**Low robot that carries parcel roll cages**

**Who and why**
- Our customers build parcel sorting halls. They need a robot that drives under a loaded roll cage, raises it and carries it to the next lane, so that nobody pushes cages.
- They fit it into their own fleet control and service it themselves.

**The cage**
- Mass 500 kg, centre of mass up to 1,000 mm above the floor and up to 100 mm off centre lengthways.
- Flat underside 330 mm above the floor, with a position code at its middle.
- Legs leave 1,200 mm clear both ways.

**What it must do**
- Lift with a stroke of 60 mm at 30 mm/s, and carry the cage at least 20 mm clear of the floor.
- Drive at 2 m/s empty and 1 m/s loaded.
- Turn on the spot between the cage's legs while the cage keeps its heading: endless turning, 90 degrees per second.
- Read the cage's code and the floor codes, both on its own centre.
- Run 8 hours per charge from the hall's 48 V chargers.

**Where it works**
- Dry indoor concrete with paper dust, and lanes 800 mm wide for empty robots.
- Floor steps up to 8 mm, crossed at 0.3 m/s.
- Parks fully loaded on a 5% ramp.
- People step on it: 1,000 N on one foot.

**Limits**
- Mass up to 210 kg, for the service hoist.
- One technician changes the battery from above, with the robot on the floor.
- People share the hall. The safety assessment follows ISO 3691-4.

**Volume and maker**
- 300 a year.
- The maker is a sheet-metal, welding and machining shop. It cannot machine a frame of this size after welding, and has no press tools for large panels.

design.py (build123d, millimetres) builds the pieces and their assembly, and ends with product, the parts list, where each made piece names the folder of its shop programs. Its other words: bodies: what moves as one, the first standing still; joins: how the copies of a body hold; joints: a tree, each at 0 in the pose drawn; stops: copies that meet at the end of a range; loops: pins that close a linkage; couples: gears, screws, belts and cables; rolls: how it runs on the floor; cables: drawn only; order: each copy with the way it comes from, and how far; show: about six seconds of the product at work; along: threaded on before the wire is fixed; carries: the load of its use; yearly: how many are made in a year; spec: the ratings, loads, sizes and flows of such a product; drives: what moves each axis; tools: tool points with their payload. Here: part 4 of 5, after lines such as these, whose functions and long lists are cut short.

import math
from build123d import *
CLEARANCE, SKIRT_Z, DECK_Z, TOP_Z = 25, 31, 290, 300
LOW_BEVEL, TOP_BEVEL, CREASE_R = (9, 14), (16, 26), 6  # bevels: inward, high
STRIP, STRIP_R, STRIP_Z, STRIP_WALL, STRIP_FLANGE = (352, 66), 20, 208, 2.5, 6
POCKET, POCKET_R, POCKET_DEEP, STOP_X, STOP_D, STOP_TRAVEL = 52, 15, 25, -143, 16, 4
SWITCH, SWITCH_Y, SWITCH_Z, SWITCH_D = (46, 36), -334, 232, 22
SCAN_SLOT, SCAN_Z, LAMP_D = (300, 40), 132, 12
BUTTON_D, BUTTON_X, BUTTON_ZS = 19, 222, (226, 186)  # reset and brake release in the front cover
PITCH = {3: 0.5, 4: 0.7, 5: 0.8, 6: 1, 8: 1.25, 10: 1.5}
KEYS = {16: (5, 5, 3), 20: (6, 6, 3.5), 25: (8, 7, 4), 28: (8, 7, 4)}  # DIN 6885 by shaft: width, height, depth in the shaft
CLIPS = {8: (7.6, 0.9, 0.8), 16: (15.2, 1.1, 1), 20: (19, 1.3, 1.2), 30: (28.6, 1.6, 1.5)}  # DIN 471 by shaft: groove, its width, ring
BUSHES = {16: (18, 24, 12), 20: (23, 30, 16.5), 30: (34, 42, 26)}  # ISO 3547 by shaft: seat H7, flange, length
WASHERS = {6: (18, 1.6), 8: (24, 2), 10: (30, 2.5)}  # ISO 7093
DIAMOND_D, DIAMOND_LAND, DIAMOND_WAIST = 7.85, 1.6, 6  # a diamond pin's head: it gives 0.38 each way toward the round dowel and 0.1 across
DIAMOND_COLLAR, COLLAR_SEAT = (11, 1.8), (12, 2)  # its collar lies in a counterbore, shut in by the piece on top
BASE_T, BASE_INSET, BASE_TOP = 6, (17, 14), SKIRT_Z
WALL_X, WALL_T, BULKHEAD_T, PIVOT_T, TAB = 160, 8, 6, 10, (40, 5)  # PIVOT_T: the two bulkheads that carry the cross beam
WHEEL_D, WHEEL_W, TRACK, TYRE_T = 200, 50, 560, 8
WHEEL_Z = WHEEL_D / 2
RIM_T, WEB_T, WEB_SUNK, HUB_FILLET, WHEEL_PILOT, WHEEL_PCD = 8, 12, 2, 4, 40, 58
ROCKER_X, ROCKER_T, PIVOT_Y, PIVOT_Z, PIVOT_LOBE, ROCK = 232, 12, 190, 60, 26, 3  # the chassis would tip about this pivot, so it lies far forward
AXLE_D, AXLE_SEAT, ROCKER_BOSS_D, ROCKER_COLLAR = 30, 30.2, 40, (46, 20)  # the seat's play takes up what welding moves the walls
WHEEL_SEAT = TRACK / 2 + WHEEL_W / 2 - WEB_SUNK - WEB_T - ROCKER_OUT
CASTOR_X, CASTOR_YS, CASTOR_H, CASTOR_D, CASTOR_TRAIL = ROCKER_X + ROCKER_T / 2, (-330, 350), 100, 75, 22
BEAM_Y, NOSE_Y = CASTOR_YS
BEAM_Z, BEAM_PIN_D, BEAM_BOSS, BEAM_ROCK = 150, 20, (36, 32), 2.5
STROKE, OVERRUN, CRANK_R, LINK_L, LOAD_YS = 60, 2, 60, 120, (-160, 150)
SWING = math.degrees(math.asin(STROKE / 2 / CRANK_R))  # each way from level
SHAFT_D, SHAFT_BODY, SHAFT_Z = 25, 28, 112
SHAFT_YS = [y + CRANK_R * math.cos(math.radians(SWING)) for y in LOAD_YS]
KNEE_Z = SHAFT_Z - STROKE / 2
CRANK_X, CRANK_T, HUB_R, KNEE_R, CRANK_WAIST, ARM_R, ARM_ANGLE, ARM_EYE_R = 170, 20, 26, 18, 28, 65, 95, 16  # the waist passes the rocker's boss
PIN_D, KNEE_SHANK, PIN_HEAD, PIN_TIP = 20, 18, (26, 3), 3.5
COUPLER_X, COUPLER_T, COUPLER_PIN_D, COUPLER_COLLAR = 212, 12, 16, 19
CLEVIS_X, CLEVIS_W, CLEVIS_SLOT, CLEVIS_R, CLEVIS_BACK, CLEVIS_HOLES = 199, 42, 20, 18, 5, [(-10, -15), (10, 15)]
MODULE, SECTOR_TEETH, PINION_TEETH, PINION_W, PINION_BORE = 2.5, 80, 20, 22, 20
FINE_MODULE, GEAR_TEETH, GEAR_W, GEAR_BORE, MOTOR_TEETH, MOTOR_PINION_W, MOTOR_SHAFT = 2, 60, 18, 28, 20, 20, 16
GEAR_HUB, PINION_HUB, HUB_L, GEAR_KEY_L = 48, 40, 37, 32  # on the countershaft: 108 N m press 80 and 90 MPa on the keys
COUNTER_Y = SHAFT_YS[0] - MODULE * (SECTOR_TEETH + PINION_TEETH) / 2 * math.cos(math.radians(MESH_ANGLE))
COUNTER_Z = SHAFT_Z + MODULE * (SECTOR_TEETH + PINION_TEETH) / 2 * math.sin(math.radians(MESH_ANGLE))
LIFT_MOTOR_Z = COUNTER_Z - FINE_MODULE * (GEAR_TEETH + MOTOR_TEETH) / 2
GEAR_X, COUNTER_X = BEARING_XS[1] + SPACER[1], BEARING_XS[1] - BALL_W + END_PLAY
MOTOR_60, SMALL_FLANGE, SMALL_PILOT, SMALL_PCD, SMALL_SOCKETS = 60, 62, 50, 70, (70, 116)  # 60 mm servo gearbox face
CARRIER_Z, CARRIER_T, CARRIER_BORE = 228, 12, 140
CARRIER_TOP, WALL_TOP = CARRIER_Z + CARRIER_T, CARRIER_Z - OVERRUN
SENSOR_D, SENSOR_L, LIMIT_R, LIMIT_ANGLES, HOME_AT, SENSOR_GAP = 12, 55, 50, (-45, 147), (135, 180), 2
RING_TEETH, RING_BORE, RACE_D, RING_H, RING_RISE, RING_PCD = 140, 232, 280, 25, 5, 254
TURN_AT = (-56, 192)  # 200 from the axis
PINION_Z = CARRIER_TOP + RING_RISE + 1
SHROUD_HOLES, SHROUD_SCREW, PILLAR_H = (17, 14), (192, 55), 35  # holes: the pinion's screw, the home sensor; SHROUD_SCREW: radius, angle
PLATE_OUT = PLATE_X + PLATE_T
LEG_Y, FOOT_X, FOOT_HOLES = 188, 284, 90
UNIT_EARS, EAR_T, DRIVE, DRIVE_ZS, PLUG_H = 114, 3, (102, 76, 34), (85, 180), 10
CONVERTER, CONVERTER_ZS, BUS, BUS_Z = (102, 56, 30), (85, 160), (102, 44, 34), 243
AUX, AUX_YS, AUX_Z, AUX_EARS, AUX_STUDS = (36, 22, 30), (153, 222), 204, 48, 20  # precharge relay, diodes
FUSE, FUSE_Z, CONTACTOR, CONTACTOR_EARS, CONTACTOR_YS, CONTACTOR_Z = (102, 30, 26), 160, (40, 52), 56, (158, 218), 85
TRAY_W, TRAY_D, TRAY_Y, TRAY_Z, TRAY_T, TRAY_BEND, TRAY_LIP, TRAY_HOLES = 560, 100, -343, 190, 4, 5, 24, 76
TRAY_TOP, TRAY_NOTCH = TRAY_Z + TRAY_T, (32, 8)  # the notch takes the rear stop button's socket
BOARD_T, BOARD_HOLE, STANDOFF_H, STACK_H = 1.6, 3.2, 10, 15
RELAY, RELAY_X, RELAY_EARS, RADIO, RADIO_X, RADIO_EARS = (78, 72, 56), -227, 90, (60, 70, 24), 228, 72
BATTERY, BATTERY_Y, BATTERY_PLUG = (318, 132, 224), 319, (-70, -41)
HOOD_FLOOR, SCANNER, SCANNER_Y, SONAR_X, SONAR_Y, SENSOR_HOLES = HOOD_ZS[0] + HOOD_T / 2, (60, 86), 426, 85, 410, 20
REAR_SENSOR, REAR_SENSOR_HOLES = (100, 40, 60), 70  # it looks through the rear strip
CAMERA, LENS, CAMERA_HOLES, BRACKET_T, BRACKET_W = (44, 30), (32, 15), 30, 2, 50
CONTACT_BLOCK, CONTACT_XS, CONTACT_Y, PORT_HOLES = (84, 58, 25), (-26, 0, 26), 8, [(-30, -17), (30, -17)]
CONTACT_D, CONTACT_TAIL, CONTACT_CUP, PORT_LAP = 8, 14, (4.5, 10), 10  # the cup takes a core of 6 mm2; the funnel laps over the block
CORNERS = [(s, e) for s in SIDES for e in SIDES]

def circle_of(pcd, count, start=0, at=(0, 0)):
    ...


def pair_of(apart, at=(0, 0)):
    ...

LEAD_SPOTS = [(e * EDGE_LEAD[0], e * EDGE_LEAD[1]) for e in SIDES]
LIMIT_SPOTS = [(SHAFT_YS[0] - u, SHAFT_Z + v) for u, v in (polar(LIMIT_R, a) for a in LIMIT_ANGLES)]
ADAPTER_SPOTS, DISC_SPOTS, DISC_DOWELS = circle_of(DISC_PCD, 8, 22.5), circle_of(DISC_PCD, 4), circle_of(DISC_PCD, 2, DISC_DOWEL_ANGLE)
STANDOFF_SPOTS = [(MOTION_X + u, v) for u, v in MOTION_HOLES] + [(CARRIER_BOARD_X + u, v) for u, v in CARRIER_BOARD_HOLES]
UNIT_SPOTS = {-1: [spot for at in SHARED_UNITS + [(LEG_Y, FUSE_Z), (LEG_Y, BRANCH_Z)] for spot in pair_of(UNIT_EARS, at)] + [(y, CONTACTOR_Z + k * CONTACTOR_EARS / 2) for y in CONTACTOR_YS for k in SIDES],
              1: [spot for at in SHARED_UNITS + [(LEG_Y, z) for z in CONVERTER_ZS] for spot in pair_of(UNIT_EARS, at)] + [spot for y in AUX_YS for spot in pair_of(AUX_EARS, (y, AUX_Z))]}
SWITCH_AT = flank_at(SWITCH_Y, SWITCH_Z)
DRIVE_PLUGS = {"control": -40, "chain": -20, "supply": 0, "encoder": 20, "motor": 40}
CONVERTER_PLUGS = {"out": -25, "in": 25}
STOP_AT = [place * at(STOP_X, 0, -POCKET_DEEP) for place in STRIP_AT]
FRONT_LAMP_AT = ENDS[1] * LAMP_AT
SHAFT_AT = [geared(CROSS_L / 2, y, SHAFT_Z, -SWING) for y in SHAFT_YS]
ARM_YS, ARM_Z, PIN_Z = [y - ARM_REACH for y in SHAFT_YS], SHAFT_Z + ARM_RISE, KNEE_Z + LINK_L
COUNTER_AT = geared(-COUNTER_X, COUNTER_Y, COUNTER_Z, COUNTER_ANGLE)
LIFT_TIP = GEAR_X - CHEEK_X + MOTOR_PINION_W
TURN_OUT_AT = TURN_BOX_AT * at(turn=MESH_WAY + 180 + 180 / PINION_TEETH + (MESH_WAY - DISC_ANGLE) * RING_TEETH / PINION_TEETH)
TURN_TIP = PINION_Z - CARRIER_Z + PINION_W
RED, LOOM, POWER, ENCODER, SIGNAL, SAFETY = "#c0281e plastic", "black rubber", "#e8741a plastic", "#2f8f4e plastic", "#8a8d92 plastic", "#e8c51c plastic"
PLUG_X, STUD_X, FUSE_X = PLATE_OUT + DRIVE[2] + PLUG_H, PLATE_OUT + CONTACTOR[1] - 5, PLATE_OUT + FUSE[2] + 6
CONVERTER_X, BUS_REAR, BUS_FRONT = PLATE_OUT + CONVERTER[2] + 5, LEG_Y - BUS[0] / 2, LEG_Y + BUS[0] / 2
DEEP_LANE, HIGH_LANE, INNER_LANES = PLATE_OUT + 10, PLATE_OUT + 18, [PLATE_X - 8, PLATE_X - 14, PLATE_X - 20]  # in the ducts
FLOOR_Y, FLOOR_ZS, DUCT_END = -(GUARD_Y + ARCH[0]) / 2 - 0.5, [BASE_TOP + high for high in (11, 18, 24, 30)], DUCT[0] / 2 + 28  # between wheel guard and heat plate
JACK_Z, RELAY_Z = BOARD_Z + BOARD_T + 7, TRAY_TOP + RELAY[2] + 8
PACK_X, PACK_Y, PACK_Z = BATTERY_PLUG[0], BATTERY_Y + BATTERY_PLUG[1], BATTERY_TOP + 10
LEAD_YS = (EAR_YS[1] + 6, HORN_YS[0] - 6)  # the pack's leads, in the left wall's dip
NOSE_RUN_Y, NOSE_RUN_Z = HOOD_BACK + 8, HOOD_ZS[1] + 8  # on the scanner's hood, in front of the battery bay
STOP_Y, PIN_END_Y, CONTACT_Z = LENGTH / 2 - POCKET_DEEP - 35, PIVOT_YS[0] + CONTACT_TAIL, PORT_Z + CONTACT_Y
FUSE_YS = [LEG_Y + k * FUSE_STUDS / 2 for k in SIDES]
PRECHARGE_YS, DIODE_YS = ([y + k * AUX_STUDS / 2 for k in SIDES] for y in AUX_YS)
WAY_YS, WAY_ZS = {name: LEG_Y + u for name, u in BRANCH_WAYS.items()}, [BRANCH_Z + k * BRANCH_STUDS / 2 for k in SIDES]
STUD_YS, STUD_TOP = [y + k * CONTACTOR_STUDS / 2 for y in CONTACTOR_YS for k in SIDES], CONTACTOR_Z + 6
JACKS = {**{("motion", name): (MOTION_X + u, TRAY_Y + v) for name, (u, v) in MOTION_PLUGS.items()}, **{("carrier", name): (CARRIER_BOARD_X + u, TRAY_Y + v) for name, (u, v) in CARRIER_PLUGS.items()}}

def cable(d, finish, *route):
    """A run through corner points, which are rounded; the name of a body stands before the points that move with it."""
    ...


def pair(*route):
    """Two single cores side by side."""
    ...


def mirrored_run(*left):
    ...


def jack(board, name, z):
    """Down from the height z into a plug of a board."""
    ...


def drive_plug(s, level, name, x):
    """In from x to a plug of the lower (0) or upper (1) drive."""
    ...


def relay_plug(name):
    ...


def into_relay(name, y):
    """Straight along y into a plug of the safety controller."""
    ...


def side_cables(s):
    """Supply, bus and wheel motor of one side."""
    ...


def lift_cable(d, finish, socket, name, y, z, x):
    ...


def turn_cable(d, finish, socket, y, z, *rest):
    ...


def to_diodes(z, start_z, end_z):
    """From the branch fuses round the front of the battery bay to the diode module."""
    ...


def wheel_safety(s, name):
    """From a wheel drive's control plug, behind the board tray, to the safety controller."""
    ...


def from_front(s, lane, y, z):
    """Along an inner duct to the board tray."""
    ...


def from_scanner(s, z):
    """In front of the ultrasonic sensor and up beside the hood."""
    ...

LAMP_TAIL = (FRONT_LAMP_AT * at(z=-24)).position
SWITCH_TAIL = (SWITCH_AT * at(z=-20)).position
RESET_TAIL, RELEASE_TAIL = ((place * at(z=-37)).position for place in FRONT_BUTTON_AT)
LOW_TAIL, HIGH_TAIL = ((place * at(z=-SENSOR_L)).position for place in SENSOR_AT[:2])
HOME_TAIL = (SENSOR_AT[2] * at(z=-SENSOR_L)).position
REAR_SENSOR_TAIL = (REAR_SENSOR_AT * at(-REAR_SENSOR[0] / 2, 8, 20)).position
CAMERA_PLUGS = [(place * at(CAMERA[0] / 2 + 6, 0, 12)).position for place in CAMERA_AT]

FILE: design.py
# Rails: 48 V, 100 A: battery > main fuse > main contactor > left and right fuse block > four servo drives (18 A, 63 A peak; cores of 2.5 mm2).
#        Control, 48 V, 7.5 A: battery and port each > a branch fuse > diode module > both converters, so a charger wakes a robot whose pack has cut out.
#        24 V, fused at 4 A: motion board, and through it drive logic, brakes, coils, lamp, sensors and the safety controller, which feeds the scanner and the rear sensor.
#        12 V, fused at 3 A: carrier board, and through it computer, cameras and radio. The scanner's lead to that board carries data only.
#        Charging, 25 A: port > branch fuse of 35 A > charging contactor > main fuse > battery. It ends at 95%, which leaves room for what braking and lowering give back.
#        Precharge: control rail > relay and 22 ohms (2.5 A) > right fuse block, for 1 s before the main contactor closes.
# On and off: the power switch closes the pack's switch input, by way of two tracks of the motion board; while it is open the pack gives no voltage.
# Motors: each has its own drive, an orange cable (three phases and the 24 V brake, switched by the drive) and a green one (encoder).
# Safety controller: it reads both buttons (2 NC each), both contact edges, and two 24 V outputs each of the scanner, the rear sensor and the lift's low sensor.
#        A yellow lead to each wheel drive carries two torque-off lines, the stop request and the brake release, and brings back both channels of the wheel's safety encoder.
#        The lift and turntable drives get their torque-off lines through the motion board's tracks; the lead between an upper and a lower drive carries 24 V and CAN only.
# Speeds and fields: from the two wheels and the low sensor it picks the scanner's field, by four cores of the scanner's lead, and stops a robot that goes faster than this:
#        forward 2 m/s, only with the lift down: field 2.8 m, stop 2.5 m; 1 m/s, the most with the lift up: field 2 m, stop 1.25 m;
#        0.3 m/s, to queue, drive under a cage or reverse: field 0.25 m by the body's width (backwards the rear sensor's), stop 0.12 m, or 0.17 with the lift up; on the spot: out to 640 from the axis;
#        0.05 m/s, for the last 0.25 m to the charger or to back away: no field; it stops in 4 of the contact edges' 6 mm, or in 5.3 with the lift up. The others allow 0.25 s to respond.
# Stop: the wheel motors brake at 1 m/s2, or at 0.5 with the lift up, into the pack while the controller watches the ramp (safe stop 1). Only at standstill does it take the torque off all drives, and the
#        brakes fall in; they stop a moving robot only if the ramp or the supply fails. After a field it starts again by itself. After a button or an edge the main contactor
#        drops too, and it starts again only on the reset button, and only if the contactor's mirror contact shows it open.
# Brake release: its button > safety controller, which keeps the torque off > the yellow leads > the two wheel drives, so that the robot can be pushed.
#        The lift and turntable drives have no release input and no such conductor, so a raised load stays up.
# Lowering: the last 25, with the cage set down, run at 10 mm/s with the current limited, so the drive adds nothing to the carrier's own weight as the disc enters its recess.
# Motion board: CAN to the drives and the battery; inputs for the safety controller (safe, lift low), port pilot, lift high, turntable home and both ultrasonic sensors;
#        outputs for the charging contactor, lamp and sounder; a serial link to the carrier board, pin to pin.
# Runs to the carrier lie about level at half stroke, so they are longest as drawn, and pass under the gear guard's skirt. Only the pack's own plugged leads lie over it.
# The leads on an end cover unplug at the stop socket, the safety controller and the motion board. Ties hold the runs to the walls' and the carrier's spare holes; they are left out
CABLES = [
    # 48 V
    cable(8, RED, (PACK_X - 22, PACK_Y + 8, PACK_Z), (-110, PACK_Y + 8, PACK_Z), (-140, LEAD_YS[1], PACK_Z), (-FUSE_X, LEAD_YS[1], PACK_Z), (-FUSE_X, LEAD_YS[1], FUSE_Z), (-FUSE_X, FUSE_YS[1] + 6, FUSE_Z)),
    cable(8, LOOM, (PACK_X - 22, PACK_Y - 8, PACK_Z), (-108, PACK_Y - 8, PACK_Z), (-144, LEAD_YS[0], PACK_Z), (-HIGH_LANE, LEAD_YS[0], PACK_Z), (-HIGH_LANE, BUS_FRONT, BUS_Z + 15)),
    cable(8, RED, (-FUSE_X, FUSE_YS[0], FUSE_Z - 6), (-FUSE_X, FUSE_YS[0], FUSE_Z - 18), (-STUD_X, STUD_YS[1], STUD_TOP + 12), (-STUD_X, STUD_YS[1], STUD_TOP)),
    cable(8, RED, (-STUD_X, STUD_YS[1] + 6, CONTACTOR_Z), (-STUD_X, STUD_YS[2] - 6, CONTACTOR_Z)),
    cable(8, RED, (-STUD_X, STUD_YS[3], STUD_TOP), (-STUD_X, STUD_YS[3], 110), (-322, STUD_YS[3] - 8, 160), (-322, STUD_YS[3] - 8, BUS_Z - 16), (-PLATE_OUT - BUS[2], STUD_YS[3] - 8, BUS_Z - 16)),
    cable(10, LOOM, *mirrored_run((-DEEP_LANE, BUS_FRONT, BUS_Z - 10), (-DEEP_LANE, 300, BUS_Z - 10), (-DEEP_LANE, NOSE_RUN_Y, NOSE_RUN_Z))),
    *side_cables(-1), *side_cables(1),
    # control rail and precharge
    cable(4, RED, (-FUSE_X, FUSE_YS[1], FUSE_Z + 6), (-FUSE_X, FUSE_YS[1], WAY_ZS[0] - 4)),
    cable(4, RED, (-FUSE_X, WAY_YS["charge"] + 6, WAY_ZS[1]), (-FUSE_X, WAY_YS["port"] - 6, WAY_ZS[1])),
    cable(3, RED, (-FUSE_X, WAY_YS["control"] + 6, WAY_ZS[1]), (-FUSE_X, 244, WAY_ZS[1]), *to_diodes(NOSE_RUN_Z + 10, WAY_ZS[1], AUX_Z + 3)),
    cable(3, RED, (-FUSE_X - 4, WAY_YS["port"], WAY_ZS[0]), (-304, WAY_YS["port"], WAY_ZS[0]), (-304, 232, WAY_ZS[0]), *to_diodes(NOSE_RUN_Z + 6.5, WAY_ZS[0], AUX_Z - 3)),
    cable(3, LOOM, *[(CONVERTER_X - 3, DIODE_YS[1], z) for z in (AUX_Z + 6, BUS_Z - BUS[1] / 2)]),
    cable(3, RED, (CONVERTER_X, DIODE_YS[0] - 6, AUX_Z), (CONVERTER_X, PRECHARGE_YS[1] + 6, AUX_Z)),
    cable(3, RED, *[(CONVERTER_X - 3, PRECHARGE_YS[0], z) for z in (AUX_Z + 6, BUS_Z - BUS[1] / 2)]),
    cable(6, LOOM, *[(CONVERTER_X, DIODE_YS[0], z) for z in (AUX_Z - 6, CONVERTER_ZS[1] + 6)]),
    cable(6, LOOM, *[(CONVERTER_X, LEG_Y + CONVERTER_PLUGS["in"], z) for z in (CONVERTER_ZS[1] - 6, CONVERTER_ZS[0] + 6)]),
    # charging port
    cable(7, RED, (CONTACT_XS[0], PIN_END_Y, CONTACT_Z), (CONTACT_XS[0], -282, CONTACT_Z), (CONTACT_XS[0], -282, 230), (-DEEP_LANE, -282, 230), (-DEEP_LANE, 100, 230),
          (-FUSE_X, 134, WAY_ZS[1]), (-FUSE_X, WAY_YS["charge"] - 6, WAY_ZS[1])),
    cable(7, RED, (-FUSE_X - 4, WAY_YS["charge"], WAY_ZS[0]), (-320, WAY_YS["charge"], WAY_ZS[0]), (-320, STUD_YS[0], 140), (-STUD_X, STUD_YS[0], 108), (-STUD_X, STUD_YS[0], STUD_TOP)),
    cable(7, LOOM, (CONTACT_XS[2], PIN_END_Y, CONTACT_Z), (CONTACT_XS[2], -282, CONTACT_Z), (CONTACT_XS[2], -282, 240), (-DEEP_LANE, -282, 240), (-DEEP_LANE, BUS_REAR, 240)),
    cable(3, SIGNAL, (0, PIN_END_Y, CONTACT_Z), (0, -286, CONTACT_Z), (0, -286, 224), *jack("motion", "pilot", 224)),
    # lift and turntable motors
    lift_cable(6, POWER, SMALL_SOCKETS[0], "motor", -160, FLOOR_ZS[2], 324), lift_cable(5, ENCODER, SMALL_SOCKETS[1], "encoder", -151, FLOOR_ZS[3], 318),
    turn_cable(6, POWER, SMALL_SOCKETS[0], -92, 199, (322, -92, 199), *drive_plug(1, 1, "motor", 322)),
    turn_cable(5, ENCODER, SMALL_SOCKETS[1], -80, 204, (331, -80, 204), (331, DRIVE_PLUGS["encoder"] - LEG_Y, 216), *drive_plug(1, 1, "encoder", 331)),
    # 24 V and 12 V
    *[cable(5, LOOM, (CONVERTER_X, LEG_Y + CONVERTER_PLUGS["out"] - 8, level), (CONVERTER_X, y, level), (DEEP_LANE, y, 190), (DEEP_LANE, y, z), (DEEP_LANE, -411, z), (JACKS[plug][0], -411, z), *jack(*plug, z))
      for level, y, z, plug in ((CONVERTER_ZS[0], 116, 236, ("carrier", "12 V")), (CONVERTER_ZS[1], 122, 252, ("motion", "24 V")))],
    # stop circuit
    cable(4, SIGNAL, (STOP_X - 10, -STOP_Y, STRIP_Z), (relay_plug("rear stop")[0], -STOP_Y, STRIP_Z), *into_relay("rear stop", -STOP_Y)),
    cable(4, SIGNAL, (-STOP_X - 10, STOP_Y, STRIP_Z), (-100, STOP_Y - 6, STRIP_Z), (-170, 394, 232), *from_front(-1, 2, -250, RELAY_Z), *into_relay("front stop", -295)),
    cable(4, SIGNAL, (*LEAD_SPOTS[0], CLEARANCE), (*LEAD_SPOTS[0], 200), *into_relay("rear edge", -424)),
    cable(4, SIGNAL, (*LEAD_SPOTS[1], CLEARANCE), (*LEAD_SPOTS[1], 264), (LEAD_SPOTS[1][0], 396, 264), (-196, 396, 264), *from_front(-1, 1, -250, RELAY_Z), *into_relay("front edge", -295)),
    cable(5, SAFETY, *from_scanner(-1, RELAY_Z), *from_front(-1, 0, -250, RELAY_Z), *into_relay("scanner", -295)),
    cable(4, SAFETY, REAR_SENSOR_TAIL, REAR_SENSOR_TAIL - Vector(24, 0, 0), (-110, -415, 244), (-205, -415, 244), *into_relay("rear sensor", -415)),
    wheel_safety(-1, "left wheel"), wheel_safety(1, "right wheel"),
    cable(4, SAFETY, LOW_TAIL, LOW_TAIL - Vector(24, 0, 0), (LOW_TAIL.X - 24, LOW_TAIL.Y, 180), (-60, -250, 200), (-90, -262, 260), (-130, -296, RELAY_Z), *into_relay("lift low", -296)),
    cable(4, SIGNAL, RELEASE_TAIL, RELEASE_TAIL - Vector(0, 14, 0), RESET_TAIL - Vector(0, 14, 0), RESET_TAIL),
    cable(4, SIGNAL, RESET_TAIL, RESET_TAIL - Vector(0, 24, 0), *from_front(-1, 2, -195, 236), *into_relay("buttons", -268)),
    cable(4, SIGNAL, *into_relay("board", -396)[::-1], (-150, -396, RELAY_Z), *jack("motion", "safety", RELAY_Z)),
    cable(4, SIGNAL, (-HIGH_LANE, CONTACTOR_YS[1], CONTACTOR_Z + CONTACTOR[0] / 2), (-HIGH_LANE, CONTACTOR_YS[1], 128), (-DEEP_LANE, 124, 128), (-DEEP_LANE + 4, 122, 250), (-DEEP_LANE + 2, -262, 250),
          *into_relay("contactor", -298)),
    cable(3, SIGNAL, (HIGH_LANE, AUX_YS[0] - AUX[0] / 2, AUX_Z), (HIGH_LANE, 112, AUX_Z), (HIGH_LANE - 4, 112, 258), (HIGH_LANE - 4, -402, RELAY_Z), *into_relay("precharge", -402)),
    cable(3, SIGNAL, (-HIGH_LANE, CONTACTOR_YS[0] - CONTACTOR[0] / 2, CONTACTOR_Z), (-HIGH_LANE, 120, CONTACTOR_Z), (-HIGH_LANE - 8, 128, 256), (-DEEP_LANE - 4, 100, 256), (-DEEP_LANE - 4, -200, 256),
          (-DEEP_LANE, -300, 264), (-180, -300, 264), *jack("motion", "charge coil", 264)),
    # motion board
    *[cable(5, SIGNAL, (s * (PLUG_X - 6), DRIVE_PLUGS["control"] - LEG_Y - 7, DRIVE_ZS[1]), (s * (PLUG_X - 6), -290, DRIVE_ZS[1]), (s * (PLUG_X - 6), -394, z), (JACKS["motion", plug][0] + 30 * s, -394, z),
            *jack("motion", plug, z)) for s, z, plug in ((-1, 236, "left drives"), (1, 244, "right drives"))],
    *pair(SWITCH_TAIL, SWITCH_TAIL + Vector(20, 0, 0), (-280, TRAY_Y + 8, 255), (-130, TRAY_Y + 8, 255), *jack("motion", "switch", 255)),
    cable(4, SIGNAL, (-SONAR_X - 16, SONAR_Y, 100), (-169, SONAR_Y, 100), (-169, SONAR_Y + 3, 185), (-184, 392, 250), *from_front(-1, 0, -288, 250), (-150, -288, 250), *jack("motion", "left sonar", 250)),
    cable(4, SIGNAL, (SONAR_X + 16, SONAR_Y, 100), (169, SONAR_Y, 100), (169, SONAR_Y + 3, 185), (184, 392, 250), *from_front(1, 0, -292, 250), (-10, -292, 250), *jack("motion", "right sonar", 250)),
    *pair(LAMP_TAIL, LAMP_TAIL + Vector(0, -TOP_BEVEL[1], -TOP_BEVEL[0]) * 0.9, (-170, 404, 250), *from_front(-1, 1, -282, 250), (-140, -282, 250), *jack("motion", "lamp", 250)),

    cable(4, SIGNAL, (PACK_X - 12, 2 * BATTERY_Y - PACK_Y, PACK_Z - 2), (-185, 2 * BATTERY_Y - PACK_Y, PACK_Z - 2), (-INNER_LANES[2], 330, 250), (-INNER_LANES[2], -276, 250), (-130, -276, 250), *jack("motion", "battery", 250)),
    cable(4, SIGNAL, HIGH_TAIL, HIGH_TAIL - Vector(24, 0, 0), (20, -120, 180), (-48, -245, 208), (-69, -270, 258), *jack("motion", "high", 258)),
    cable(4, SIGNAL, "carrier", HOME_TAIL, HOME_TAIL - Vector(0, 0, 15), (84, HOME_AT[1], HOME_TAIL.Z - 15), (84, 20, 213), (30, -80, 176), "frame", (-18, -205, 206), (-56, -262, 258), *jack("motion", "home", 258)),
    cable(4, SIGNAL, *jack("motion", "link", 260)[::-1], *jack("carrier", "link", 260)),
    # carrier board
    cable(5, SIGNAL, "carrier", CAMERA_PLUGS[1], CAMERA_PLUGS[1] + Vector(18, 0, 0), (46, -40, 212), (46, -85, 176), "frame", (92, -205, 206), (114, -262, 236), *jack("carrier", "upper camera", 236)),
    cable(5, SIGNAL, CAMERA_PLUGS[0], CAMERA_PLUGS[0] + Vector(18, 0, 0), (46, -90, 140), (132, -220, 150), (132, -275, 234), *jack("carrier", "lower camera", 234)),
    cable(5, SIGNAL, *from_scanner(1, 238), *from_front(1, 2, -284, 238), (170, -284, 238), (170, TRAY_Y + 8, 238), *jack("carrier", "scanner", 238)),
    cable(4, SIGNAL, (RADIO_X - 10, TRAY_Y - 14, TRAY_TOP + RADIO[2]), (RADIO_X - 10, TRAY_Y - 14, 246), (150, TRAY_Y - 14, 246), *jack("carrier", "radio", 246)),
]

# ---------------------------------------------------------------- product
PAYLOAD_KG, LIFT_N = 500, 7200
ORANGE, BLACK, POWDER, ZINC = "#f59a0b plastic", "#101012 plastic", "#1c1c1e paint", "zinc steel"
S235, C45, CASE_STEEL, ALU, ALU_SHEET = "mild steel S235", "steel C45", "case-hardening steel 16MnCr5", "aluminium 6061-T6", "aluminium 5052-H32"
MADE = {
    ("ABS", ORANGE): ["Rear cover", "Front cover", "Side cover"],
    ("ABS V0", ORANGE): ["Port funnel"],
    ("ABS", BLACK): ["Cover rib", "Well liner"],
    ("PC", BLACK): ["Strip"],
    ("phenolic laminate", BLACK): ["Contact block"],
    ("brass C360", "nickel"): ["Contact pin"],
    ("steel DC01", "#77767c paint"): ["Deck", "Inner deck"],
    (S235, "#77767c paint"): ["Deck hoop", "Deck joist", "Deck rail"],
    ("steel DC01", POWDER): ["Scanner hood", "Upper bracket", "Lower bracket"],
    (ALU, "black anodised aluminium"): ["Disc"],
    ("rubber NBR", "#bcbcc2 rubber"): ["Disc facing"],
    ("TPU", "#bcbcc2 rubber"): ["Tyre"],
    ("foam", "black foam"): ["Battery pad"],
    (S235, POWDER): ["Base plate", "Left wall", "Right wall", "Bay bulkhead", "Rocker", "Rocker boss", "Beam boss", "Castor pad", "Battery strap"],
    ("structural steel S355", POWDER): ["Pivot bulkhead", "Cross beam"],
    (S235, ZINC): ["Carrier", "Gear cheek", "Upper link", "Coupler", "Clevis", "Cheek post"],
    (C45, "blackened steel"): ["Crank", "Sector crank", "Gear spacer", "Stop ring"],
    (C45, "steel"): ["Rocker axle", "Beam pin", "Cross shaft", "Knee pin", "Top pin"],
    ("alloy steel 42CrMo4", "steel"): ["Coupler pin", "Countershaft"],
    ("hardened shaft steel", "steel"): ["Guide rod"],
    (CASE_STEEL, "steel"): ["Pinion", "Sector pinion", "Motor pinion", "Lift gear"],
    (ALU, "aluminium"): ["Ring adapter", "Wheel hub", "Bush block", "Bearing housing"],
    (ALU_SHEET, "aluminium"): ["Left heat plate", "Right heat plate", "Wheel guard", "Board tray"],
    (ALU_SHEET, POWDER): ["Gear guard"],
    ("FR4", "green"): ["Motion board", "Carrier board"],
}
# Screws in turning or rocking parts, and the port's, go in with thread locker, which is left out
STANDARD = {
    "ISO4762 M3x6": ["Board screw"], "ISO4762 M3x8": ["Camera screw", "Sensor screw"], "ISO4762 M4x6": ["Duct screw"],
    "ISO4762 M4x8": ["Unit screw", "Module screw"], "ISO4762 M4x10": ["Deck screw", "Tray screw", "Gear guard screw", "Rear sensor screw"],
    "ISO4762 M4x12": ["Strap screw"], "ISO4762 M5x8": ["Bracket screw", "Hood screw"],
    "ISO4762 M5x16": ["Disc screw", "Rib screw", "Block screw"], "ISO4762 M5x30": ["Port screw"], "ISO4762 M5x40": ["Guide screw"],
    "ISO4762 M6x10": ["Home target", "Foot screw"], "ISO4762 M6x12": ["Wheel guard screw"],
    "ISO4762 M6x16": ["Housing screw", "Motor end screw"], "ISO4762 M6x20": ["Clevis screw"], "ISO4762 M8x12": ["Castor screw"],
    "ISO4762 M8x16": ["End screw", "Rod screw"], "ISO4762 M8x20": ["Gearbox screw", "Adapter screw", "Cheek screw"], "ISO4762 M8x25": ["Wheel screw", "Ring screw"],
    "ISO4762 M10x20": ["Crank screw", "Shaft screw"], "ISO4762 M10x30": ["Carrier screw"], "ISO10642 M5x16": ["Lift motor screw"], "ISO10642 M5x20": ["Turn motor screw"],
    "ISO10642 M8x20": ["Post screw"], "ISO7089 M5": ["Rib washer"], "ISO7089 M10": ["Carrier washer"],
    "ISO4035 M12x1": ["Sensor nut", "Lamp nut"], "ISO2338 8x20": ["Ring dowel"], "ISO2338 8x30": ["Disc dowel"], "TAPPING 3.9x22": ["Liner screw"],
    "BEARING 6205": ["Bearing outer", "Bearing inner"],
}


def bought(name, grams, material="steel", finish="steel", threads=()):
    return {"bought": name, "material": material, "finish": finish, "grams": grams, **({"threads": list(threads)} if threads else {})}


def thread(d, start, end, spots=((0, 0),), male=False, pitch=None):
    return [{"male": male, "d": d, "pitch": pitch or PITCH[d], "from": [u, v, start], "to": [u, v, end]} for u, v in spots]


def bought_bush(d, grams):
    seat, flange, long = BUSHES[d]
    return bought(f"flanged composite bush {d} x {seat} x {long}, flange {flange}", grams, "mild steel strip with sintered bronze and PTFE lining", "bronze")


def bought_clip(d, grams):
    seat, wide, t = CLIPS[d]
    return bought(f"shaft circlip DIN 471 {d} x {t}, groove {seat} x {wide}", grams, "spring steel", "blackened steel") | {"flexible": True}


def bought_key(d, long):
    wide, high, _ = KEYS[d]
    return bought(f"square-ended parallel key DIN6885 B {wide} x {high} x {long}, steel C45", round(wide * high * long * 0.0078, 1), C45)


def bought_washer(m, grams):
    return bought(f"large or penny washer ISO7093 M{m}, {WASHERS[m][0]} x {WASHERS[m][1]}, zinc steel", grams, finish=ZINC)


def bought_standoff(high, grams):
    return bought(f"male-female hexagon standoff M3 x {high} + 6, 5.5 across flats, brass", grams, "brass", "brass", thread(3, -0.75, -6, male=True) + thread(3, high, high - 6))


WHEEL_UNIT = "wheel servo gearmotor 48 V 900 W, planetary gearbox 22.5:1, 36 N m, with 24 V spring brake 1.5 N m and two-channel safety encoder"
LIFT_UNIT = "servo gearmotor 48 V 400 W, planetary gearbox 35:1, with 24 V spring brake 2 N m and encoder"
TURN_UNIT = "servo gearmotor 48 V 400 W, right-angle planetary gearbox 25:1, with 24 V spring brake and encoder"
DRIVE_UNIT = "servo drive 48 V, 18 A continuous, 63 A peak, CAN bus, safe torque off"
CASTOR_UNIT = "heavy-duty swivel castor, top plate 96 x 76, 75 x 38 polyurethane on iron, 300 kg"
GUIDE_UNIT = "housed self-aligning linear ball bush 20, 0.5 degrees each way, block 54 x 50 x 41, 2.5 kN"
ROLLER_UNIT = "sealed spherical roller bearing 22205-2RS, 25 x 52 x 23, 44 kN static"
SWIVEL_UNIT = "spherical plain bearing GE 25, PTFE lined, 25 x 42 x 20, 51 kN"
RESET_UNIT, RELEASE_UNIT = (f"sealed flush push button with 19 mm barrel and nut, {action}, 24 V 2 A" for action in ("momentary", "latching"))
RING_UNIT = "four-point ball slewing ring 232 x 355 x 30, outside teeth module 2.5 x 140, sealed, 60 kN"
STOP_UNIT = "emergency stop button 16 mm, 30 mm head, twist release, 2 NC, with plug-on socket"
SWITCH_UNIT, LAMP_UNIT = "rocker power switch 24 V 6 A, 22 mm hole", "LED signal lamp 12 mm, green, 24 V 20 mA"
SENSOR_UNIT = bought("flush inductive proximity sensor M12 x 1, 4 mm, 24 V 10 mA", 25, "brass", "nickel", thread(SENSOR_D, 0, 10 - SENSOR_L, male=True, pitch=1))
TAPPED = {"Right wall": {"threads": thread(SENSOR_D, 0, WALL_T, LIMIT_SPOTS, pitch=1)}}
FACE_THREADS, SENSOR_THREADS = thread(5, 0, -12, circle_of(SMALL_PCD, 4, 45)), thread(3, 0, 8, pair_of(SENSOR_HOLES))
UNITS = {
    "Wheel gearbox": bought(WHEEL_UNIT, 2700), "Wheel motor": bought(WHEEL_UNIT, 2900, finish=POWDER),
    "Wheel output": bought(WHEEL_UNIT, 900, threads=thread(8, WHEEL_SEAT, WHEEL_SEAT - 16, circle_of(WHEEL_PCD, 6))),
    "Lift gearbox": bought(LIFT_UNIT, 1100, finish="aluminium", threads=FACE_THREADS), "Lift motor": bought(LIFT_UNIT, 1700, finish=POWDER),
    "Lift output": bought(LIFT_UNIT, 200, threads=thread(6, LIFT_TIP, LIFT_TIP - 16)),
    "Turn gearbox": bought(TURN_UNIT, 1600, finish="aluminium", threads=FACE_THREADS), "Turn motor": bought(TURN_UNIT, 1700, finish=POWDER),
    "Turn output": bought(TURN_UNIT, 230, threads=thread(8, TURN_TIP, TURN_TIP - 16)),
    "Castor plate": bought(CASTOR_UNIT, 240, finish=ZINC), "Castor fork": bought(CASTOR_UNIT, 290, finish=ZINC), "Castor wheel": bought(CASTOR_UNIT, 340, "polyurethane on iron", "#b5301e plastic"),
    "Inner ring": bought(RING_UNIT, 3700), "Outer ring": bought(RING_UNIT, 6400, threads=thread(8, RING_H, 0, ADAPTER_SPOTS)),
    "Ring diamond pin": bought(f"hardened diamond locating pin 8 x 20, press-fit shank 8 m6, collar {DIAMOND_COLLAR[0]}, head {DIAMOND_D}", 7.1),
    "Disc diamond pin": bought(f"hardened double-ended diamond locating pin 8 x 30, press-fit shank 8 m6, collar {DIAMOND_COLLAR[0]}, heads {DIAMOND_D}", 9.9),
    "Guide block": bought(GUIDE_UNIT, 170, "aluminium", "aluminium"), "Guide bush": bought(GUIDE_UNIT, 65),
    "Buffer": bought("hard polyurethane bump stop 25 x 15, one stud M6 x 6, 4 kN", 18, "rubber", "black rubber", thread(6, 0, -BASE_T, male=True)),
    "Rocker bush": bought_bush(AXLE_D, 46.4), "Beam bush": bought_bush(BEAM_PIN_D, 15.8),
    "Link bush": bought_bush(PIN_D, 15.8), "Coupler bush": bought_bush(COUPLER_PIN_D, 6.3),
    "Swivel race": bought(SWIVEL_UNIT, 58), "Swivel ball": bought(SWIVEL_UNIT, 60), "Roller bearing outer": bought(ROLLER_UNIT, 220), "Roller bearing inner": bought(ROLLER_UNIT, 70),
    "Axle clip": bought_clip(AXLE_D, 3.3), "Beam clip": bought_clip(BEAM_PIN_D, 1.3), "Knee clip": bought_clip(PIN_D, 1.3),
    "Top clip": bought_clip(PIN_D, 1.3), "Coupler clip": bought_clip(COUPLER_PIN_D, 0.7), "Contact clip": bought_clip(CONTACT_D, 0.2),
    "Bearing clip": bought("bore circlip DIN 472 52 x 2, groove 55 x 2.15", 8.8, "spring steel", "blackened steel") | {"flexible": True},
    "Crank key": bought_key(SHAFT_D, CRANK_T), "Gear key": bought_key(GEAR_BORE, GEAR_KEY_L), "Pinion key": bought_key(PINION_BORE, 20), "Motor key": bought_key(MOTOR_SHAFT, 16),
    "Crank washer": bought_washer(10, 12), "End washer": bought_washer(8, 6.2), "Motor washer": bought_washer(6, 2.8),
    "Shaft washer": bought_washer(10, 12), "Cheek washer": bought("heavy washer DIN 7349 M8, 21 x 4, zinc steel", 9, finish=ZINC),
    "Rod washer": bought("hardened washer DIN 6340 M8, 23 x 4", 11, finish="blackened steel"),
    "Gear guard standoff": bought(f"male-female hexagon standoff M4 x {PILLAR_H} + 8, 7 across flats, zinc steel", 11, finish=ZINC, threads=thread(4, 0, -8, male=True) + thread(4, PILLAR_H, PILLAR_H - 10)),
    "Standoff": bought_standoff(STANDOFF_H, 2.2), "Stacking standoff": bought_standoff(STACK_H, 3.3),
    "Deck stud": bought("weld stud M5 x 8, ISO 13918 PT, steel 4.8, copper plated", 1.3, S235, "copper"),
    "Stop button": bought(STOP_UNIT, 4, "plastic", BLACK, thread(STOP_D, -0.5, -9.5, male=True, pitch=1)), "Stop head": bought(STOP_UNIT, 6, "plastic", "#e0332a plastic"),
    "Stop nut": bought(STOP_UNIT, 1, "plastic", BLACK, thread(STOP_D, -2, -5.9, pitch=1)), "Stop contacts": bought(STOP_UNIT, 9, "plastic", BLACK), "Stop socket": bought(STOP_UNIT, 6, "plastic", BLACK),
    **{f"{name} {part}": bought(unit, grams, "stainless steel 304", "stainless steel", threads) for name, unit in (("Reset", RESET_UNIT), ("Release", RELEASE_UNIT))
       for part, grams, threads in (("button", 25, thread(BUTTON_D, 0, -16, male=True, pitch=1)), ("nut", 4, thread(BUTTON_D, 0, 3, pitch=1)))},
    "Contact edge": bought("safety contact edge, rubber profile 20 x 10 with a foot, 8.2 kilohm end resistor, 24 V, cut to length", 160, "rubber", "black rubber"),
    "Power switch": bought(SWITCH_UNIT, 18, "plastic", BLACK, thread(SWITCH_D, 0, -20, male=True, pitch=1)), "Switch nut": bought(SWITCH_UNIT, 2, "plastic", BLACK, thread(SWITCH_D, 0, 4, pitch=1)),
    "Lamp": bought(LAMP_UNIT, 8, "brass", "chrome", thread(LAMP_D, 0, -24, male=True, pitch=1)), "Lamp lens": bought(LAMP_UNIT, 0.5, "plastic", "#35d06a plastic"),
    "Limit sensor": SENSOR_UNIT | {"bought": "flush inductive safety sensor M12 x 1, 4 mm, two outputs, 24 V 20 mA"}, "Home sensor": SENSOR_UNIT,
    "Camera": bought("code reading camera with ring light, 12 V 3 W", 110, "aluminium", BLACK, thread(3, 0, 8, pair_of(CAMERA_HOLES))),
    "Laser scanner": bought("safety laser scanner 60 x 60 x 86, protective field to 4 m, eight field sets on four select inputs, two safety outputs, 24 V 4 W", 250, "plastic", BLACK, SENSOR_THREADS),
    "Rear sensor": bought("infrared time-of-flight safety sensor 100 x 40 x 60, 150 degrees wide, protective field to 1 m, two safety outputs, 24 V 3 W", 170, "plastic", BLACK,
                          thread(4, 0, 8, pair_of(REAR_SENSOR_HOLES))),
    "Ultrasonic sensor": bought("ultrasonic distance sensor 24 V 1 W", 45, "plastic", BLACK, SENSOR_THREADS),
    "Battery": bought("lithium iron phosphate battery pack 48 V 40 Ah, 100 A, with protection board, thermistors and switch input", 19000, finish="#2a4f9a paint"),
    "Wheel drive": bought(f"{DRIVE_UNIT}, stop ramp input, encoder output, brake output with release input", 420, "aluminium", POWDER),
    "Servo drive": bought(f"{DRIVE_UNIT}, brake output that opens only under torque", 420, "aluminium", POWDER),
    "Converter 12 V": bought("DC-DC converter 48 V to 12 V 60 W", 260, "aluminium", "aluminium"), "Converter 24 V": bought("DC-DC converter 48 V to 24 V 120 W", 280, "aluminium", "aluminium"),
    "Fuse block": bought("fuse block with return bar, five blade fuses, 58 V 100 A", 160, "plastic", BLACK), "Main fuse": bought("bolt-down fuse 58 V 100 A in holder", 90, "plastic", BLACK),
    "Contactor": bought("sealed contactor 100 A with mirror contact, coil 24 V 3 W", 190, "plastic", BLACK),
    "Safety controller": bought("two-channel safety controller 24 V 5 W, with two encoder inputs, speed limits, safe stop 1, field selection, edge inputs, monitored reset and contactor feedback",
                                320, "plastic", "#e8c51c plastic"),
    "Radio": bought("Wi-Fi client with two aerials, 12 V 3 W", 140, "aluminium", POWDER), "Computer": bought("Pico-ITX single-board computer 100 x 72, 12 V 10 W", 130, "FR4", "green"),
    "Branch fuses": bought("three-way fuse holder 58 V, blade fuses 35 A, 7.5 A and 7.5 A", 90, "plastic", BLACK),
    "Diode module": bought("two-input diode module 60 V 10 A with return link", 45, "aluminium", BLACK),
    "Precharge relay": bought("precharge module 60 V, relay and 22 ohm 25 W resistor, coil 24 V 1 W", 50, "aluminium", BLACK),
    "Edge trim": bought("rubber edge trim for 8 mm plate, cut to length", 3, "rubber", "black rubber"), "Grommet": bought("oval rubber grommet 40 x 26 for 8 mm plate", 3, "rubber", "black rubber"),
    "Cable duct": bought("slotted cable duct 42 x 24, 180 long", 40, "PVC", "grey plastic"),
}


def of(name, first=1, last=None, step=1):
    """The names of a run of copies."""
    return [f"{name}-{k}" for k in range(first, (last or first) + 1, step)]


def each(k, *names):
    return [f"{name}-{k}" for name in names]


def share(name, k, count):
    """The k-th lot of count copies."""
    return of(name, count * (k - 1) + 1, count * k)


def put(copies, way=(0, 0, 1), travel=300):
    return {"put": copies, "from": list(way), "travel": travel}


def group(name, steps, way=(0, 0, 1), travel=300):
    """Built aside, then put in."""
    return [{"group": name, "steps": [{"put": steps[0]}, *steps[1:]]}, put([f"@{name}"], way, travel)]


def way_of(place, local=(0, 0, 1)):
    return [round(v, 6) for v in (place * Location(local)).position - place.position]


def hinge(name, parent, point, axis, limits=None, **more):
    return {"name": name, "type": "hinge", "on": parent, "moves": name, "at": list(point), "axis": list(axis), **({"range": list(limits)} if limits else {}), **more}


X, Y, Z, BELOW, LEFT, REAR = (1, 0, 0), (0, 1, 0), (0, 0, 1), (0, 0, -1), (-1, 0, 0), (0, -1, 0)
HANDS = [(1, -1, "left"), (2, 1, "right")]  # copy, side, name
ENDS_NAMED = [(1, -1, "rear"), (2, 1, "front")]
NUMBERED = list(enumerate(CORNERS, 1))
CRANKS = dict(enumerate(["Sector crank-1", *of("Crank", 1, 3)], 1))
RING_PINS, DISC_PINS = each(1, "Ring dowel", "Ring diamond pin"), each(1, "Disc dowel", "Disc diamond pin")
HAND, END = {-1: "left", 1: "right"}, {-1: "rear", 1: "front"}


def castor_seat(k):
    return each(k, "Castor pad", "Castor plate") + share("Castor screw", k, 4)


def crank_set(k):
    return [CRANKS[k]] + each(k, "Swivel ball", "Crank key", "Crank washer", "Crank screw", "Knee pin", "Knee clip", "Coupler pin", "Coupler clip")


BODIES = {
    "frame": ["Base plate-1"],
    "beam": each(1, "Cross beam", "Beam boss") + of("Beam bush", 1, 2) + castor_seat(1) + castor_seat(3),
    **{f"{hand} rocker": each(k, "Rocker", "Rocker boss", "Wheel gearbox", "Wheel motor") + share("Rocker bush", k, 2) + share("Gearbox screw", k, 4) + castor_seat(2 * k) for k, _, hand in HANDS},
    **{f"{hand} wheel": each(k, "Wheel output", "Wheel hub", "Tyre") + share("Wheel screw", k, 6) for k, _, hand in HANDS},
    **{f"castor {k}": of("Castor fork", k) for k, _ in NUMBERED},
    **{f"castor wheel {k}": of("Castor wheel", k) for k, _ in NUMBERED},
    "carrier": each(1, "Carrier", "Turn gearbox", "Turn motor", "Inner ring", "Well liner", "Upper bracket", "Gear guard") + ["Home sensor-1", "Sensor nut-3", "Camera-2"]
    + [copy for name in ("Clevis", "Top pin", "Top clip", "Guide rod", "Rod washer", "Rod screw", "Carrier washer", "Carrier screw", "Turn motor screw", "Liner screw",
                         "Gear guard standoff", "Gear guard screw") for copy in of(name, 1, 4)]
    + [copy for name in ("Clevis screw", "Ring screw") for copy in of(name, 1, 8)] + RING_PINS + of("Bracket screw", 3, 4) + of("Camera screw", 3, 4),
    "turntable": each(1, "Outer ring", "Ring adapter", "Disc", "Disc facing", "Home target") + DISC_PINS + of("Adapter screw", 1, 8) + of("Disc screw", 1, 4),
    "turn pinion": each(1, "Turn output", "Pinion", "Pinion key", "End washer", "End screw"),
    **{f"{end} cranks": of("Cross shaft", k) + crank_set(k) + crank_set(k + 2) for k, _, end in ENDS_NAMED},
    **{f"link {k}": of("Upper link", k) + share("Link bush", k, 2) for k, _ in NUMBERED},
    **{f"{hand} coupler": of("Coupler", k) + share("Coupler bush", k, 2) for k, _, hand in HANDS},
    "countershaft": each(1, "Countershaft", "Lift gear", "Sector pinion", "Roller bearing inner", "Bearing inner")
    + [copy for k in (1, 2) for copy in each(k, "Gear key", "Gear spacer", "Shaft washer", "Shaft screw")],
    "lift pinion": each(1, "Lift output", "Motor pinion", "Motor key", "Motor washer", "Motor end screw"),
    **{f"{end} stop": of("Stop head", k) for k, _, end in ENDS_NAMED},
}
WALLS, BULKHEADS = ["Left wall-1", "Right wall-1"], of("Pivot bulkhead", 1, 2) + of("Bay bulkhead", 1, 2)
RIB_COVERS = 2 * ["Side cover-1"] + 2 * ["Side cover-2"] + 2 * ["Rear cover-1"] + 2 * ["Front cover-1"]
# The wrapped bushes are pressed into their seats, and drawn as fitted
JOINS = [
    *[[plate, "Base plate-1", "weld"] for plate in WALLS + BULKHEADS], *[[plate, side, "weld"] for plate in BULKHEADS for side in WALLS],
    *[[f"Rocker boss-{k}", f"Rocker-{k}", "weld"] for k in (1, 2)], ["Beam boss-1", "Cross beam-1", "weld"],
    *[[f"Castor pad-{k}", plate, "weld"] for k, plate in enumerate(["Cross beam-1", "Rocker-1", "Cross beam-1", "Rocker-2"], 1)],
    *[[copy, "Deck-1", "weld"] for copy in of("Deck stud", 1, 8) + of("Deck hoop") + of("Deck joist", 1, 2) + of("Deck rail", 1, 2)], ["Inner deck-1", "Deck hoop-1", "weld"],
    *[[f"Stop ring-{k}", f"Guide block-{k}", "glue"] for k, _ in NUMBERED],
    *[[f"Cover rib-{k}", cover, "glue"] for k, cover in enumerate(RIB_COVERS, 1)], *[[copy, "Base plate-1", "glue"] for copy in of("Contact edge", 1, 2)],
    ["Strip-1", "Rear cover-1", "glue"], ["Strip-2", "Front cover-1", "glue"], ["Port funnel-1", "Rear cover-1", "glue"],
    ["Disc facing-1", "Disc-1", "glue"], ["Battery pad-1", "Battery strap-1", "glue"], *[[f"Tyre-{k}", f"Wheel hub-{k}", "overmould"] for k in (1, 2)],
    *[[copy, f"Rocker boss-{k}", "press"] for k in (1, 2) for copy in share("Rocker bush", k, 2)], *[[copy, "Beam boss-1", "press"] for copy in of("Beam bush", 1, 2)],
    *[[f"Swivel race-{k}", f"Bush block-{k}", "press"] for k, _ in NUMBERED], *[[copy, f"Upper link-{k}", "press"] for k, _ in NUMBERED for copy in share("Link bush", k, 2)],
    *[[copy, f"Coupler-{k}", "press"] for k in (1, 2) for copy in share("Coupler bush", k, 2)], *[[pin, CRANKS[k], "press"] for k, _ in NUMBERED for pin in each(k, "Knee pin", "Coupler pin")],
    *[[copy, "Carrier-1", "press"] for copy in RING_PINS], *[[copy, "Ring adapter-1", "press"] for copy in DISC_PINS],
    *[[copy, "Countershaft-1", "press"] for copy in each(1, "Roller bearing inner", "Bearing inner")],
]
CRANK_RANGE = (0, 2 * SWING)
# Nothing holds the rockers and the beam: the floor sets them
# The rockers give 10 each way at the wheel and 8 at the castor. Their buffers end a forward pitch with the nose 6 off the floor, and catch them when the robot is hoisted.
JOINTS = [
    *[hinge(f"{hand} rocker", "frame", (s * CASTOR_X, PIVOT_Y, PIVOT_Z), X, (-ROCK, ROCK), holds_by="load") for _, s, hand in HANDS],
    *[hinge(f"{hand} wheel", f"{hand} rocker", (s * TRACK / 2, 0, WHEEL_Z), X) for _, s, hand in HANDS],
    hinge("beam", "frame", (0, BEAM_Y, BEAM_Z), Y, (-BEAM_ROCK, BEAM_ROCK), holds_by="load"),
    *[hinge(f"castor {k}", "beam" if e < 0 else f"{HAND[s]} rocker", (s * CASTOR_X, CASTOR_YS[e > 0], CASTOR_H), Z) for k, (s, e) in NUMBERED],
    *[hinge(f"castor wheel {k}", f"castor {k}", (s * CASTOR_X, CASTOR_YS[e > 0] - CASTOR_TRAIL, CASTOR_D / 2), X) for k, (s, e) in NUMBERED],
    {"name": "lift", "type": "slide", "on": "frame", "moves": "carrier", "at": [0, 0, CARRIER_Z], "axis": list(Z), "range": [0, STROKE]},
    *[hinge(f"{end} cranks", "frame", (0, y, SHAFT_Z), LEFT, CRANK_RANGE) for y, end in zip(SHAFT_YS, END.values())],
    *[hinge(f"link {k}", f"{END[e]} cranks", (s * CLEVIS_X, LOAD_YS[e > 0], KNEE_Z), X) for k, (s, e) in NUMBERED],
    *[hinge(f"{hand} coupler", "rear cranks", (s * (COUPLER_X + COUPLER_T / 2), ARM_YS[0], ARM_Z), X) for _, s, hand in HANDS],
    hinge("countershaft", "frame", (-GEAR_X, COUNTER_Y, COUNTER_Z), LEFT),
    hinge("lift pinion", "frame", (-GEAR_X, COUNTER_Y, LIFT_MOTOR_Z), LEFT),
    hinge("turntable", "carrier", (0, 0, CARRIER_TOP), Z),
    hinge("turn pinion", "carrier", (*TURN_AT, PINION_Z), Z),
    *[{"name": f"{end} stop", "type": "slide", "on": "frame", "moves": f"{end} stop", "at": list(place.position), "axis": way_of(place, BELOW), "range": [0, STOP_TRAVEL],
       "holds_by": each(k, "Stop button", "Stop head")} for (k, _, end), place in zip(ENDS_NAMED, STOP_AT)],
]


def castor_steps(k):
    return [put(each(k, "Castor plate", "Castor fork", "Castor wheel"), BELOW, 120), put(share("Castor screw", k, 4), BELOW, 110)]


def rocker_steps(k, s, hand):
    """The tyre is moulded onto its hub, which "poured" stands for."""
    out, back = (s, 0, 0), (-s, 0, 0)
    inner, outer = share("Rocker bush", k, 2)
    return [*group(f"{hand} rocker", [of("Rocker", k), put(of("Rocker boss", k), back, 30), put(of("Castor pad", 2 * k), BELOW, 20), put([inner], back, 40), put([outer], out, 40),
                                      put(each(k, "Wheel gearbox", "Wheel motor", "Wheel output"), out, 200), put(share("Gearbox screw", k, 4), out, 40)], out),
            put(of("Axle clip", k), out, 30), *castor_steps(2 * k),
            *group(f"{hand} wheel", [of("Wheel hub", k), {"put": of("Tyre", k), "in_place": "poured"}], out, 100), put(share("Wheel screw", k, 6), out, 40)]


def bearing_steps(k, name):
    return [put(of("Bearing housing", k), X, 30), put(share("Housing screw", k, 4), X, 100), put(each(1, f"{name} outer", f"{name} inner"), LEFT, 40)]


def shaft_seat_steps(k, s):
    return [put(of("Bush block", k), (-s, 0, 0), 30), put(share("Block screw", k, 3), (-s, 0, 0), 30)]


def swivel_steps(k, s):
    return [put(each(copy, "Swivel race", "Swivel ball"), (s, 0, 0), 50) for copy in (2 * k - 1, 2 * k)]


def crank_steps(k, s):
    out = (s, 0, 0)
    return [put(of("Crank key", k), way_of(SHAFT_AT[0], X), 15),
            *group(f"crank {k}", [[CRANKS[k]], put(each(k, "Knee pin", "Coupler pin"), out, 30)], out, 100), put(of("Crank washer", k), out, 20), put(of("Crank screw", k), out, 30),
            *group(f"link {k}", [of("Upper link", k), put(share("Link bush", k, 2), (-s, 0, 0), 25)], out, 100), put(of("Knee clip", k), out, 20)]


def guide_steps(k, s):
    return [*group(f"guide {k}", [each(k, "Guide block", "Guide bush"), put(of("Stop ring", k), BELOW, 20)], Z, 200), put(share("Guide screw", k, 4), (-s, 0, 0), 50)]


def camera_steps(k, bracket, way):
    back = [-v for v in way]
    return [*group(f"camera {k}", [[bracket], put(of("Camera", k), way, 80), put(share("Camera screw", k, 2), back, 20)], back), put(share("Bracket screw", k, 2), back, 30)]


def plate_steps(k, s, hand, units):
    out, back, first = (s, 0, 0), (-s, 0, 0), len(UNIT_SPOTS[-1]) * (k - 1)
    return [*group(f"{hand} heat plate", [[f"{hand.title()} heat plate-1"], put(of("Cable duct", 2 * k), back, 30), put(share("Duct screw", 2 * k, 2), back, 40)]),
            put(share("Foot screw", k, 2), Z, 30), put(of("Wheel guard", k), out, 100), put(share("Wheel guard screw", k, 2), Z, 30),
            put(each(k, "Wheel drive", "Servo drive", "Fuse block") + of("Cable duct", 2 * k - 1) + units, out, 60),
            put(of("Unit screw", first + 1, first + len(UNIT_SPOTS[s])) + share("Duct screw", 2 * k - 1, 2), out, 60)]


def end_cover_steps(k, e):
    out, back = (0, e, 0), (0, -e, 0)
    return [put(of("Strip", k), back, 30), put(each(k, "Stop button", "Stop head"), out, 50), put(of("Stop nut", k), back, 20), put(of("Stop contacts", k), back, 20),
            put(of("Stop socket", k), back, 20), put(share("Cover rib", k + 2, 2), back, 60)]


# The walls are bored flat, and welded on mandrels through their seats. The guide rods go in hanging from the carrier, and are tightened with the lift raised.
# Each diamond pin is pressed in with its lands square to the line from its round dowel.
ORDER = [
    {"put": ["Base plate-1"]}, put(WALLS), put(BULKHEADS), put(of("Buffer", 1, 6)), put(["Edge trim-1"], LEFT, 20), put(["Edge trim-2", "Grommet-1"], X, 20),
    *group("beam", [["Cross beam-1"], put(["Beam boss-1"], Y, 40), put(of("Castor pad", 1, 3, 2), BELOW, 20), put(["Beam bush-1"], REAR, 30), put(["Beam bush-2"], Y, 30)]),
    put(["Beam pin-1"], REAR, 80), put(["Beam clip-1"], Y, 20), *castor_steps(1), *castor_steps(3),
    *[step for k, (s, _) in NUMBERED for step in shaft_seat_steps(k, s)], *bearing_steps(1, "Roller bearing"), put(["Bearing clip-1"], LEFT, 30),
    *guide_steps(1, -1), *guide_steps(2, -1), put(of("Cheek post", 1, 4), X, 80), put(of("Post screw", 1, 4), LEFT, 30),
    *group("countershaft", [["Countershaft-1"], put(["Gear key-1"], way_of(COUNTER_AT, X), 20), put(["Lift gear-1"], X, 60), put(["Gear spacer-2"], X, 40)], X, 100),
    put(["Gear spacer-1"], LEFT, 60), put(["Gear key-2"], way_of(COUNTER_AT, X), 20), put(["Sector pinion-1"], LEFT, 50), put(["Shaft washer-1"], LEFT, 20), put(["Shaft screw-1"], LEFT, 30),
    {"group": "lift drive", "steps": [{"put": ["Gear cheek-1"]}, *bearing_steps(2, "Bearing"), put(each(1, "Lift gearbox", "Lift motor", "Lift output"), X, 50),
                                      put(of("Lift motor screw", 1, 4), LEFT, 30), put(["Motor key-1"], Z, 12)]},
    {"put": ["@lift drive"], "path": [[32, 0, 0], [0, 35, 0], [0, 0, 250]]}, put(of("Cheek washer", 1, 4), X, 30), put(of("Cheek screw", 1, 4), X, 40),
    put(["Shaft washer-2"], X, 30), put(["Shaft screw-2"], X, 40),
    put(["Motor pinion-1"], LEFT, 100), put(["Motor washer-1"], LEFT, 80), put(["Motor end screw-1"], LEFT, 80),
    *guide_steps(3, 1), *guide_steps(4, 1), *swivel_steps(1, -1), put(of("Cross shaft", 1, 2), X, 400), *swivel_steps(2, 1),
    *[step for k, (s, _) in NUMBERED for step in crank_steps(k, s)],
    *[step for k, s, hand in HANDS for step in (*group(f"{hand} coupler", [of("Coupler", k), put(share("Coupler bush", k, 2), (-s, 0, 0), 20)], (s, 0, 0), 60), put(share("Coupler clip", k, 2), (s, 0, 0), 20))],
    *camera_steps(1, "Lower bracket-1", BELOW), put(["Rocker axle-1"], X, 520), *[step for hand in HANDS for step in rocker_steps(*hand)],
    *group("carrier", [["Carrier-1"], put(of("Clevis", 1, 4), BELOW, 20), put(of("Clevis screw", 1, 8), Z, 30), put(RING_PINS, Z, 30),
                       put(each(1, "Turn gearbox", "Turn motor", "Turn output"), BELOW, 60), put(of("Turn motor screw", 1, 4), Z, 30), put(each(1, "Inner ring", "Outer ring"), Z, 60),
                       put(of("Ring screw", 1, 8), Z, 40), put(["Pinion key-1"], way_of(TURN_OUT_AT, X), 6), put(["Pinion-1"], Z, 40), put(["End washer-1"], Z, 20), put(["End screw-1"], Z, 30),
                       put(["Well liner-1"], Z, 60), put(of("Liner screw", 1, 4), BELOW, 30), *camera_steps(2, "Upper bracket-1", Z),
                       put(["Home sensor-1"], Z, 60), put(["Sensor nut-3"], Z, 50), put(of("Guide rod", 1, 4), BELOW, 20), put(of("Carrier washer", 1, 4), Z, 30), put(of("Carrier screw", 1, 4), Z, 40),
                       put(of("Gear guard standoff", 1, 4), Z, 50)]),
    put(of("Rod washer", 1, 4), BELOW, 100), put(of("Rod screw", 1, 4), BELOW, 110),
    *[{"put": of(name, 1, 2), "path": [[-60, 0, 0], [0, 0, 70], [0, -140, 0], [0, 0, 250]]} for name in ("Limit sensor", "Sensor nut")],
    *[step for k, s, _ in HANDS for step in (put(share("Top pin", k, 2), (s, 0, 0), 60), put(share("Top clip", k, 2), (-s, 0, 0), 5))],
    *group("adapter", [["Ring adapter-1"], put(DISC_PINS, Z, 40)]), put(of("Adapter screw", 1, 8), Z, 30),
    *plate_steps(*HANDS[0], each(1, "Main fuse", "Branch fuses") + of("Contactor", 1, 2)), *plate_steps(*HANDS[1], each(1, "Converter 12 V", "Converter 24 V", "Precharge relay", "Diode module")),
    *group("tray", [["Board tray-1"], put(["Rear sensor-1"], REAR, 20), put(of("Rear sensor screw", 1, 2), Y, 20),
                    put(of("Standoff", 1, len(STANDOFF_SPOTS)), Z, 20), put(each(1, "Motion board", "Carrier board", "Safety controller", "Radio"), Z, 30),
                    put(of("Stacking standoff", 1, 4), Z, 20), put(["Computer-1"], Z, 30), put(of("Board screw", 1, 10) + of("Module screw", 1, 4), Z, 70)]), put(of("Tray screw", 1, 4), Z, 80),
    *group("hood", [["Scanner hood-1"], put(["Laser scanner-1"] + of("Ultrasonic sensor", 1, 2), Y, 60), put(of("Sensor screw", 1, 6), BELOW, 20)], Y, 80), put(of("Hood screw", 1, 2), Y, 80),
    put(["Gear guard-1"], Z, 120), put(of("Gear guard screw", 1, 4), Z, 30),
    *[step for k, s, hand in HANDS for step in group(f"{hand} cover", [of("Side cover", k), put(share("Cover rib", k, 2), (-s, 0, 0), 60)], (s, 0, 0), 80)],
    *group("contacts", [["Contact block-1"], put(of("Contact pin", 1, 3), REAR, 50), put(of("Contact clip", 1, 3), Y, 20)], REAR, 120), put(of("Port screw", 1, 2), REAR, 120),
    *[put(of("Contact edge", k), (0, e, 0), 120) for k, e, _ in ENDS_NAMED],
    *group("rear cover", [["Rear cover-1"], *end_cover_steps(1, -1), put(["Power switch-1"], way_of(SWITCH_AT), 30), put(["Switch nut-1"], way_of(SWITCH_AT, BELOW), 30),
                          put(["Port funnel-1"], Y, 30)], REAR, 220),
    *group("front cover", [["Front cover-1"], *end_cover_steps(2, 1), put(each(1, "Lamp", "Lamp lens"), way_of(FRONT_LAMP_AT), 40), put(["Lamp nut-1"], way_of(FRONT_LAMP_AT, BELOW), 30),
                           put(each(1, "Reset button", "Release button"), Y, 50), put(each(1, "Reset nut", "Release nut"), REAR, 50)], Y, 220),
    put(of("Rib washer", 1, 8), Z, 280), put(of("Rib screw", 1, 8), Z, 280),
    put(["Battery-1"]), *group("strap", [["Battery strap-1"], put(["Battery pad-1"], BELOW, 20)]), put(of("Strap screw", 1, 4), Z, 50),
    *group("deck", [["Deck-1"], put(of("Deck stud", 1, 8) + of("Deck hoop"), BELOW, 30), put(of("Deck joist", 1, 2) + of("Deck rail", 1, 2), BELOW, 30), put(["Inner deck-1"], BELOW, 100)], Z, 120),
    put(of("Deck screw", 1, 4), Z, 40),
    *group("disc", [["Disc-1"], put(["Home target-1"], BELOW, 20), put(["Disc facing-1"], Z, 30)], Z, 60), put(of("Disc screw", 1, 4), Z, 40),
]

product = {
    "name": "Latent-lift parcel robot with turntable",
    "yearly": 300,
    "pieces": {**{name: {"folder": name.lower().replace(" ", "_"), "material": material, "finish": finish, **TAPPED.get(name, {})} for (material, finish), names in MADE.items() for name in names},
               **{name: {"bought": size} for size, names in STANDARD.items() for name in names}, **UNITS},
    "bodies": BODIES,
    "joins": JOINS,
    "joints": JOINTS,

    "stops": [*[{"joint": f"{hand} rocker", "at": way * ROCK, "between": [f"Rocker-{k}", copy]} for k, _, hand in HANDS for way, copy in zip((1, -1), share("Buffer", k, 2))],
              *[{"joint": "beam", "at": s * BEAM_ROCK, "between": ["Cross beam-1", f"Buffer-{k + 4}"]} for k, s, _ in HANDS],
              *[{"joint": f"{end} stop", "at": STOP_TRAVEL, "between": each(k, "Stop head", "Stop button")} for k, _, end in ENDS_NAMED]],
    "loops": [*[{"between": [f"link {k}", "carrier"], "at": [s * CLEVIS_X, LOAD_YS[e > 0], PIN_Z], "axis": list(X)} for k, (s, e) in NUMBERED],
              *[{"between": [f"{hand} coupler", "front cranks"], "at": [s * (COUPLER_X + COUPLER_T / 2), ARM_YS[1], ARM_Z], "axis": list(X)} for _, s, hand in HANDS]],
    "couples": [{"follows": "countershaft", "drive": "rear cranks", "ratio": -SECTOR_TEETH / PINION_TEETH, "between": ["Sector pinion-1", "Sector crank-1"]},
                {"follows": "lift pinion", "drive": "countershaft", "ratio": -GEAR_TEETH / MOTOR_TEETH, "between": ["Motor pinion-1", "Lift gear-1"]},
                {"follows": "turn pinion", "drive": "turntable", "ratio": -RING_TEETH / PINION_TEETH, "between": ["Pinion-1", "Outer ring-1"]}],
    "rolls": {"along": list(Y), "wheels": [[f"{hand} wheel", f"Tyre-{k}"] for k, _, hand in HANDS] + [[f"castor wheel {k}", f"Castor wheel-{k}"] for k, _ in NUMBERED]},
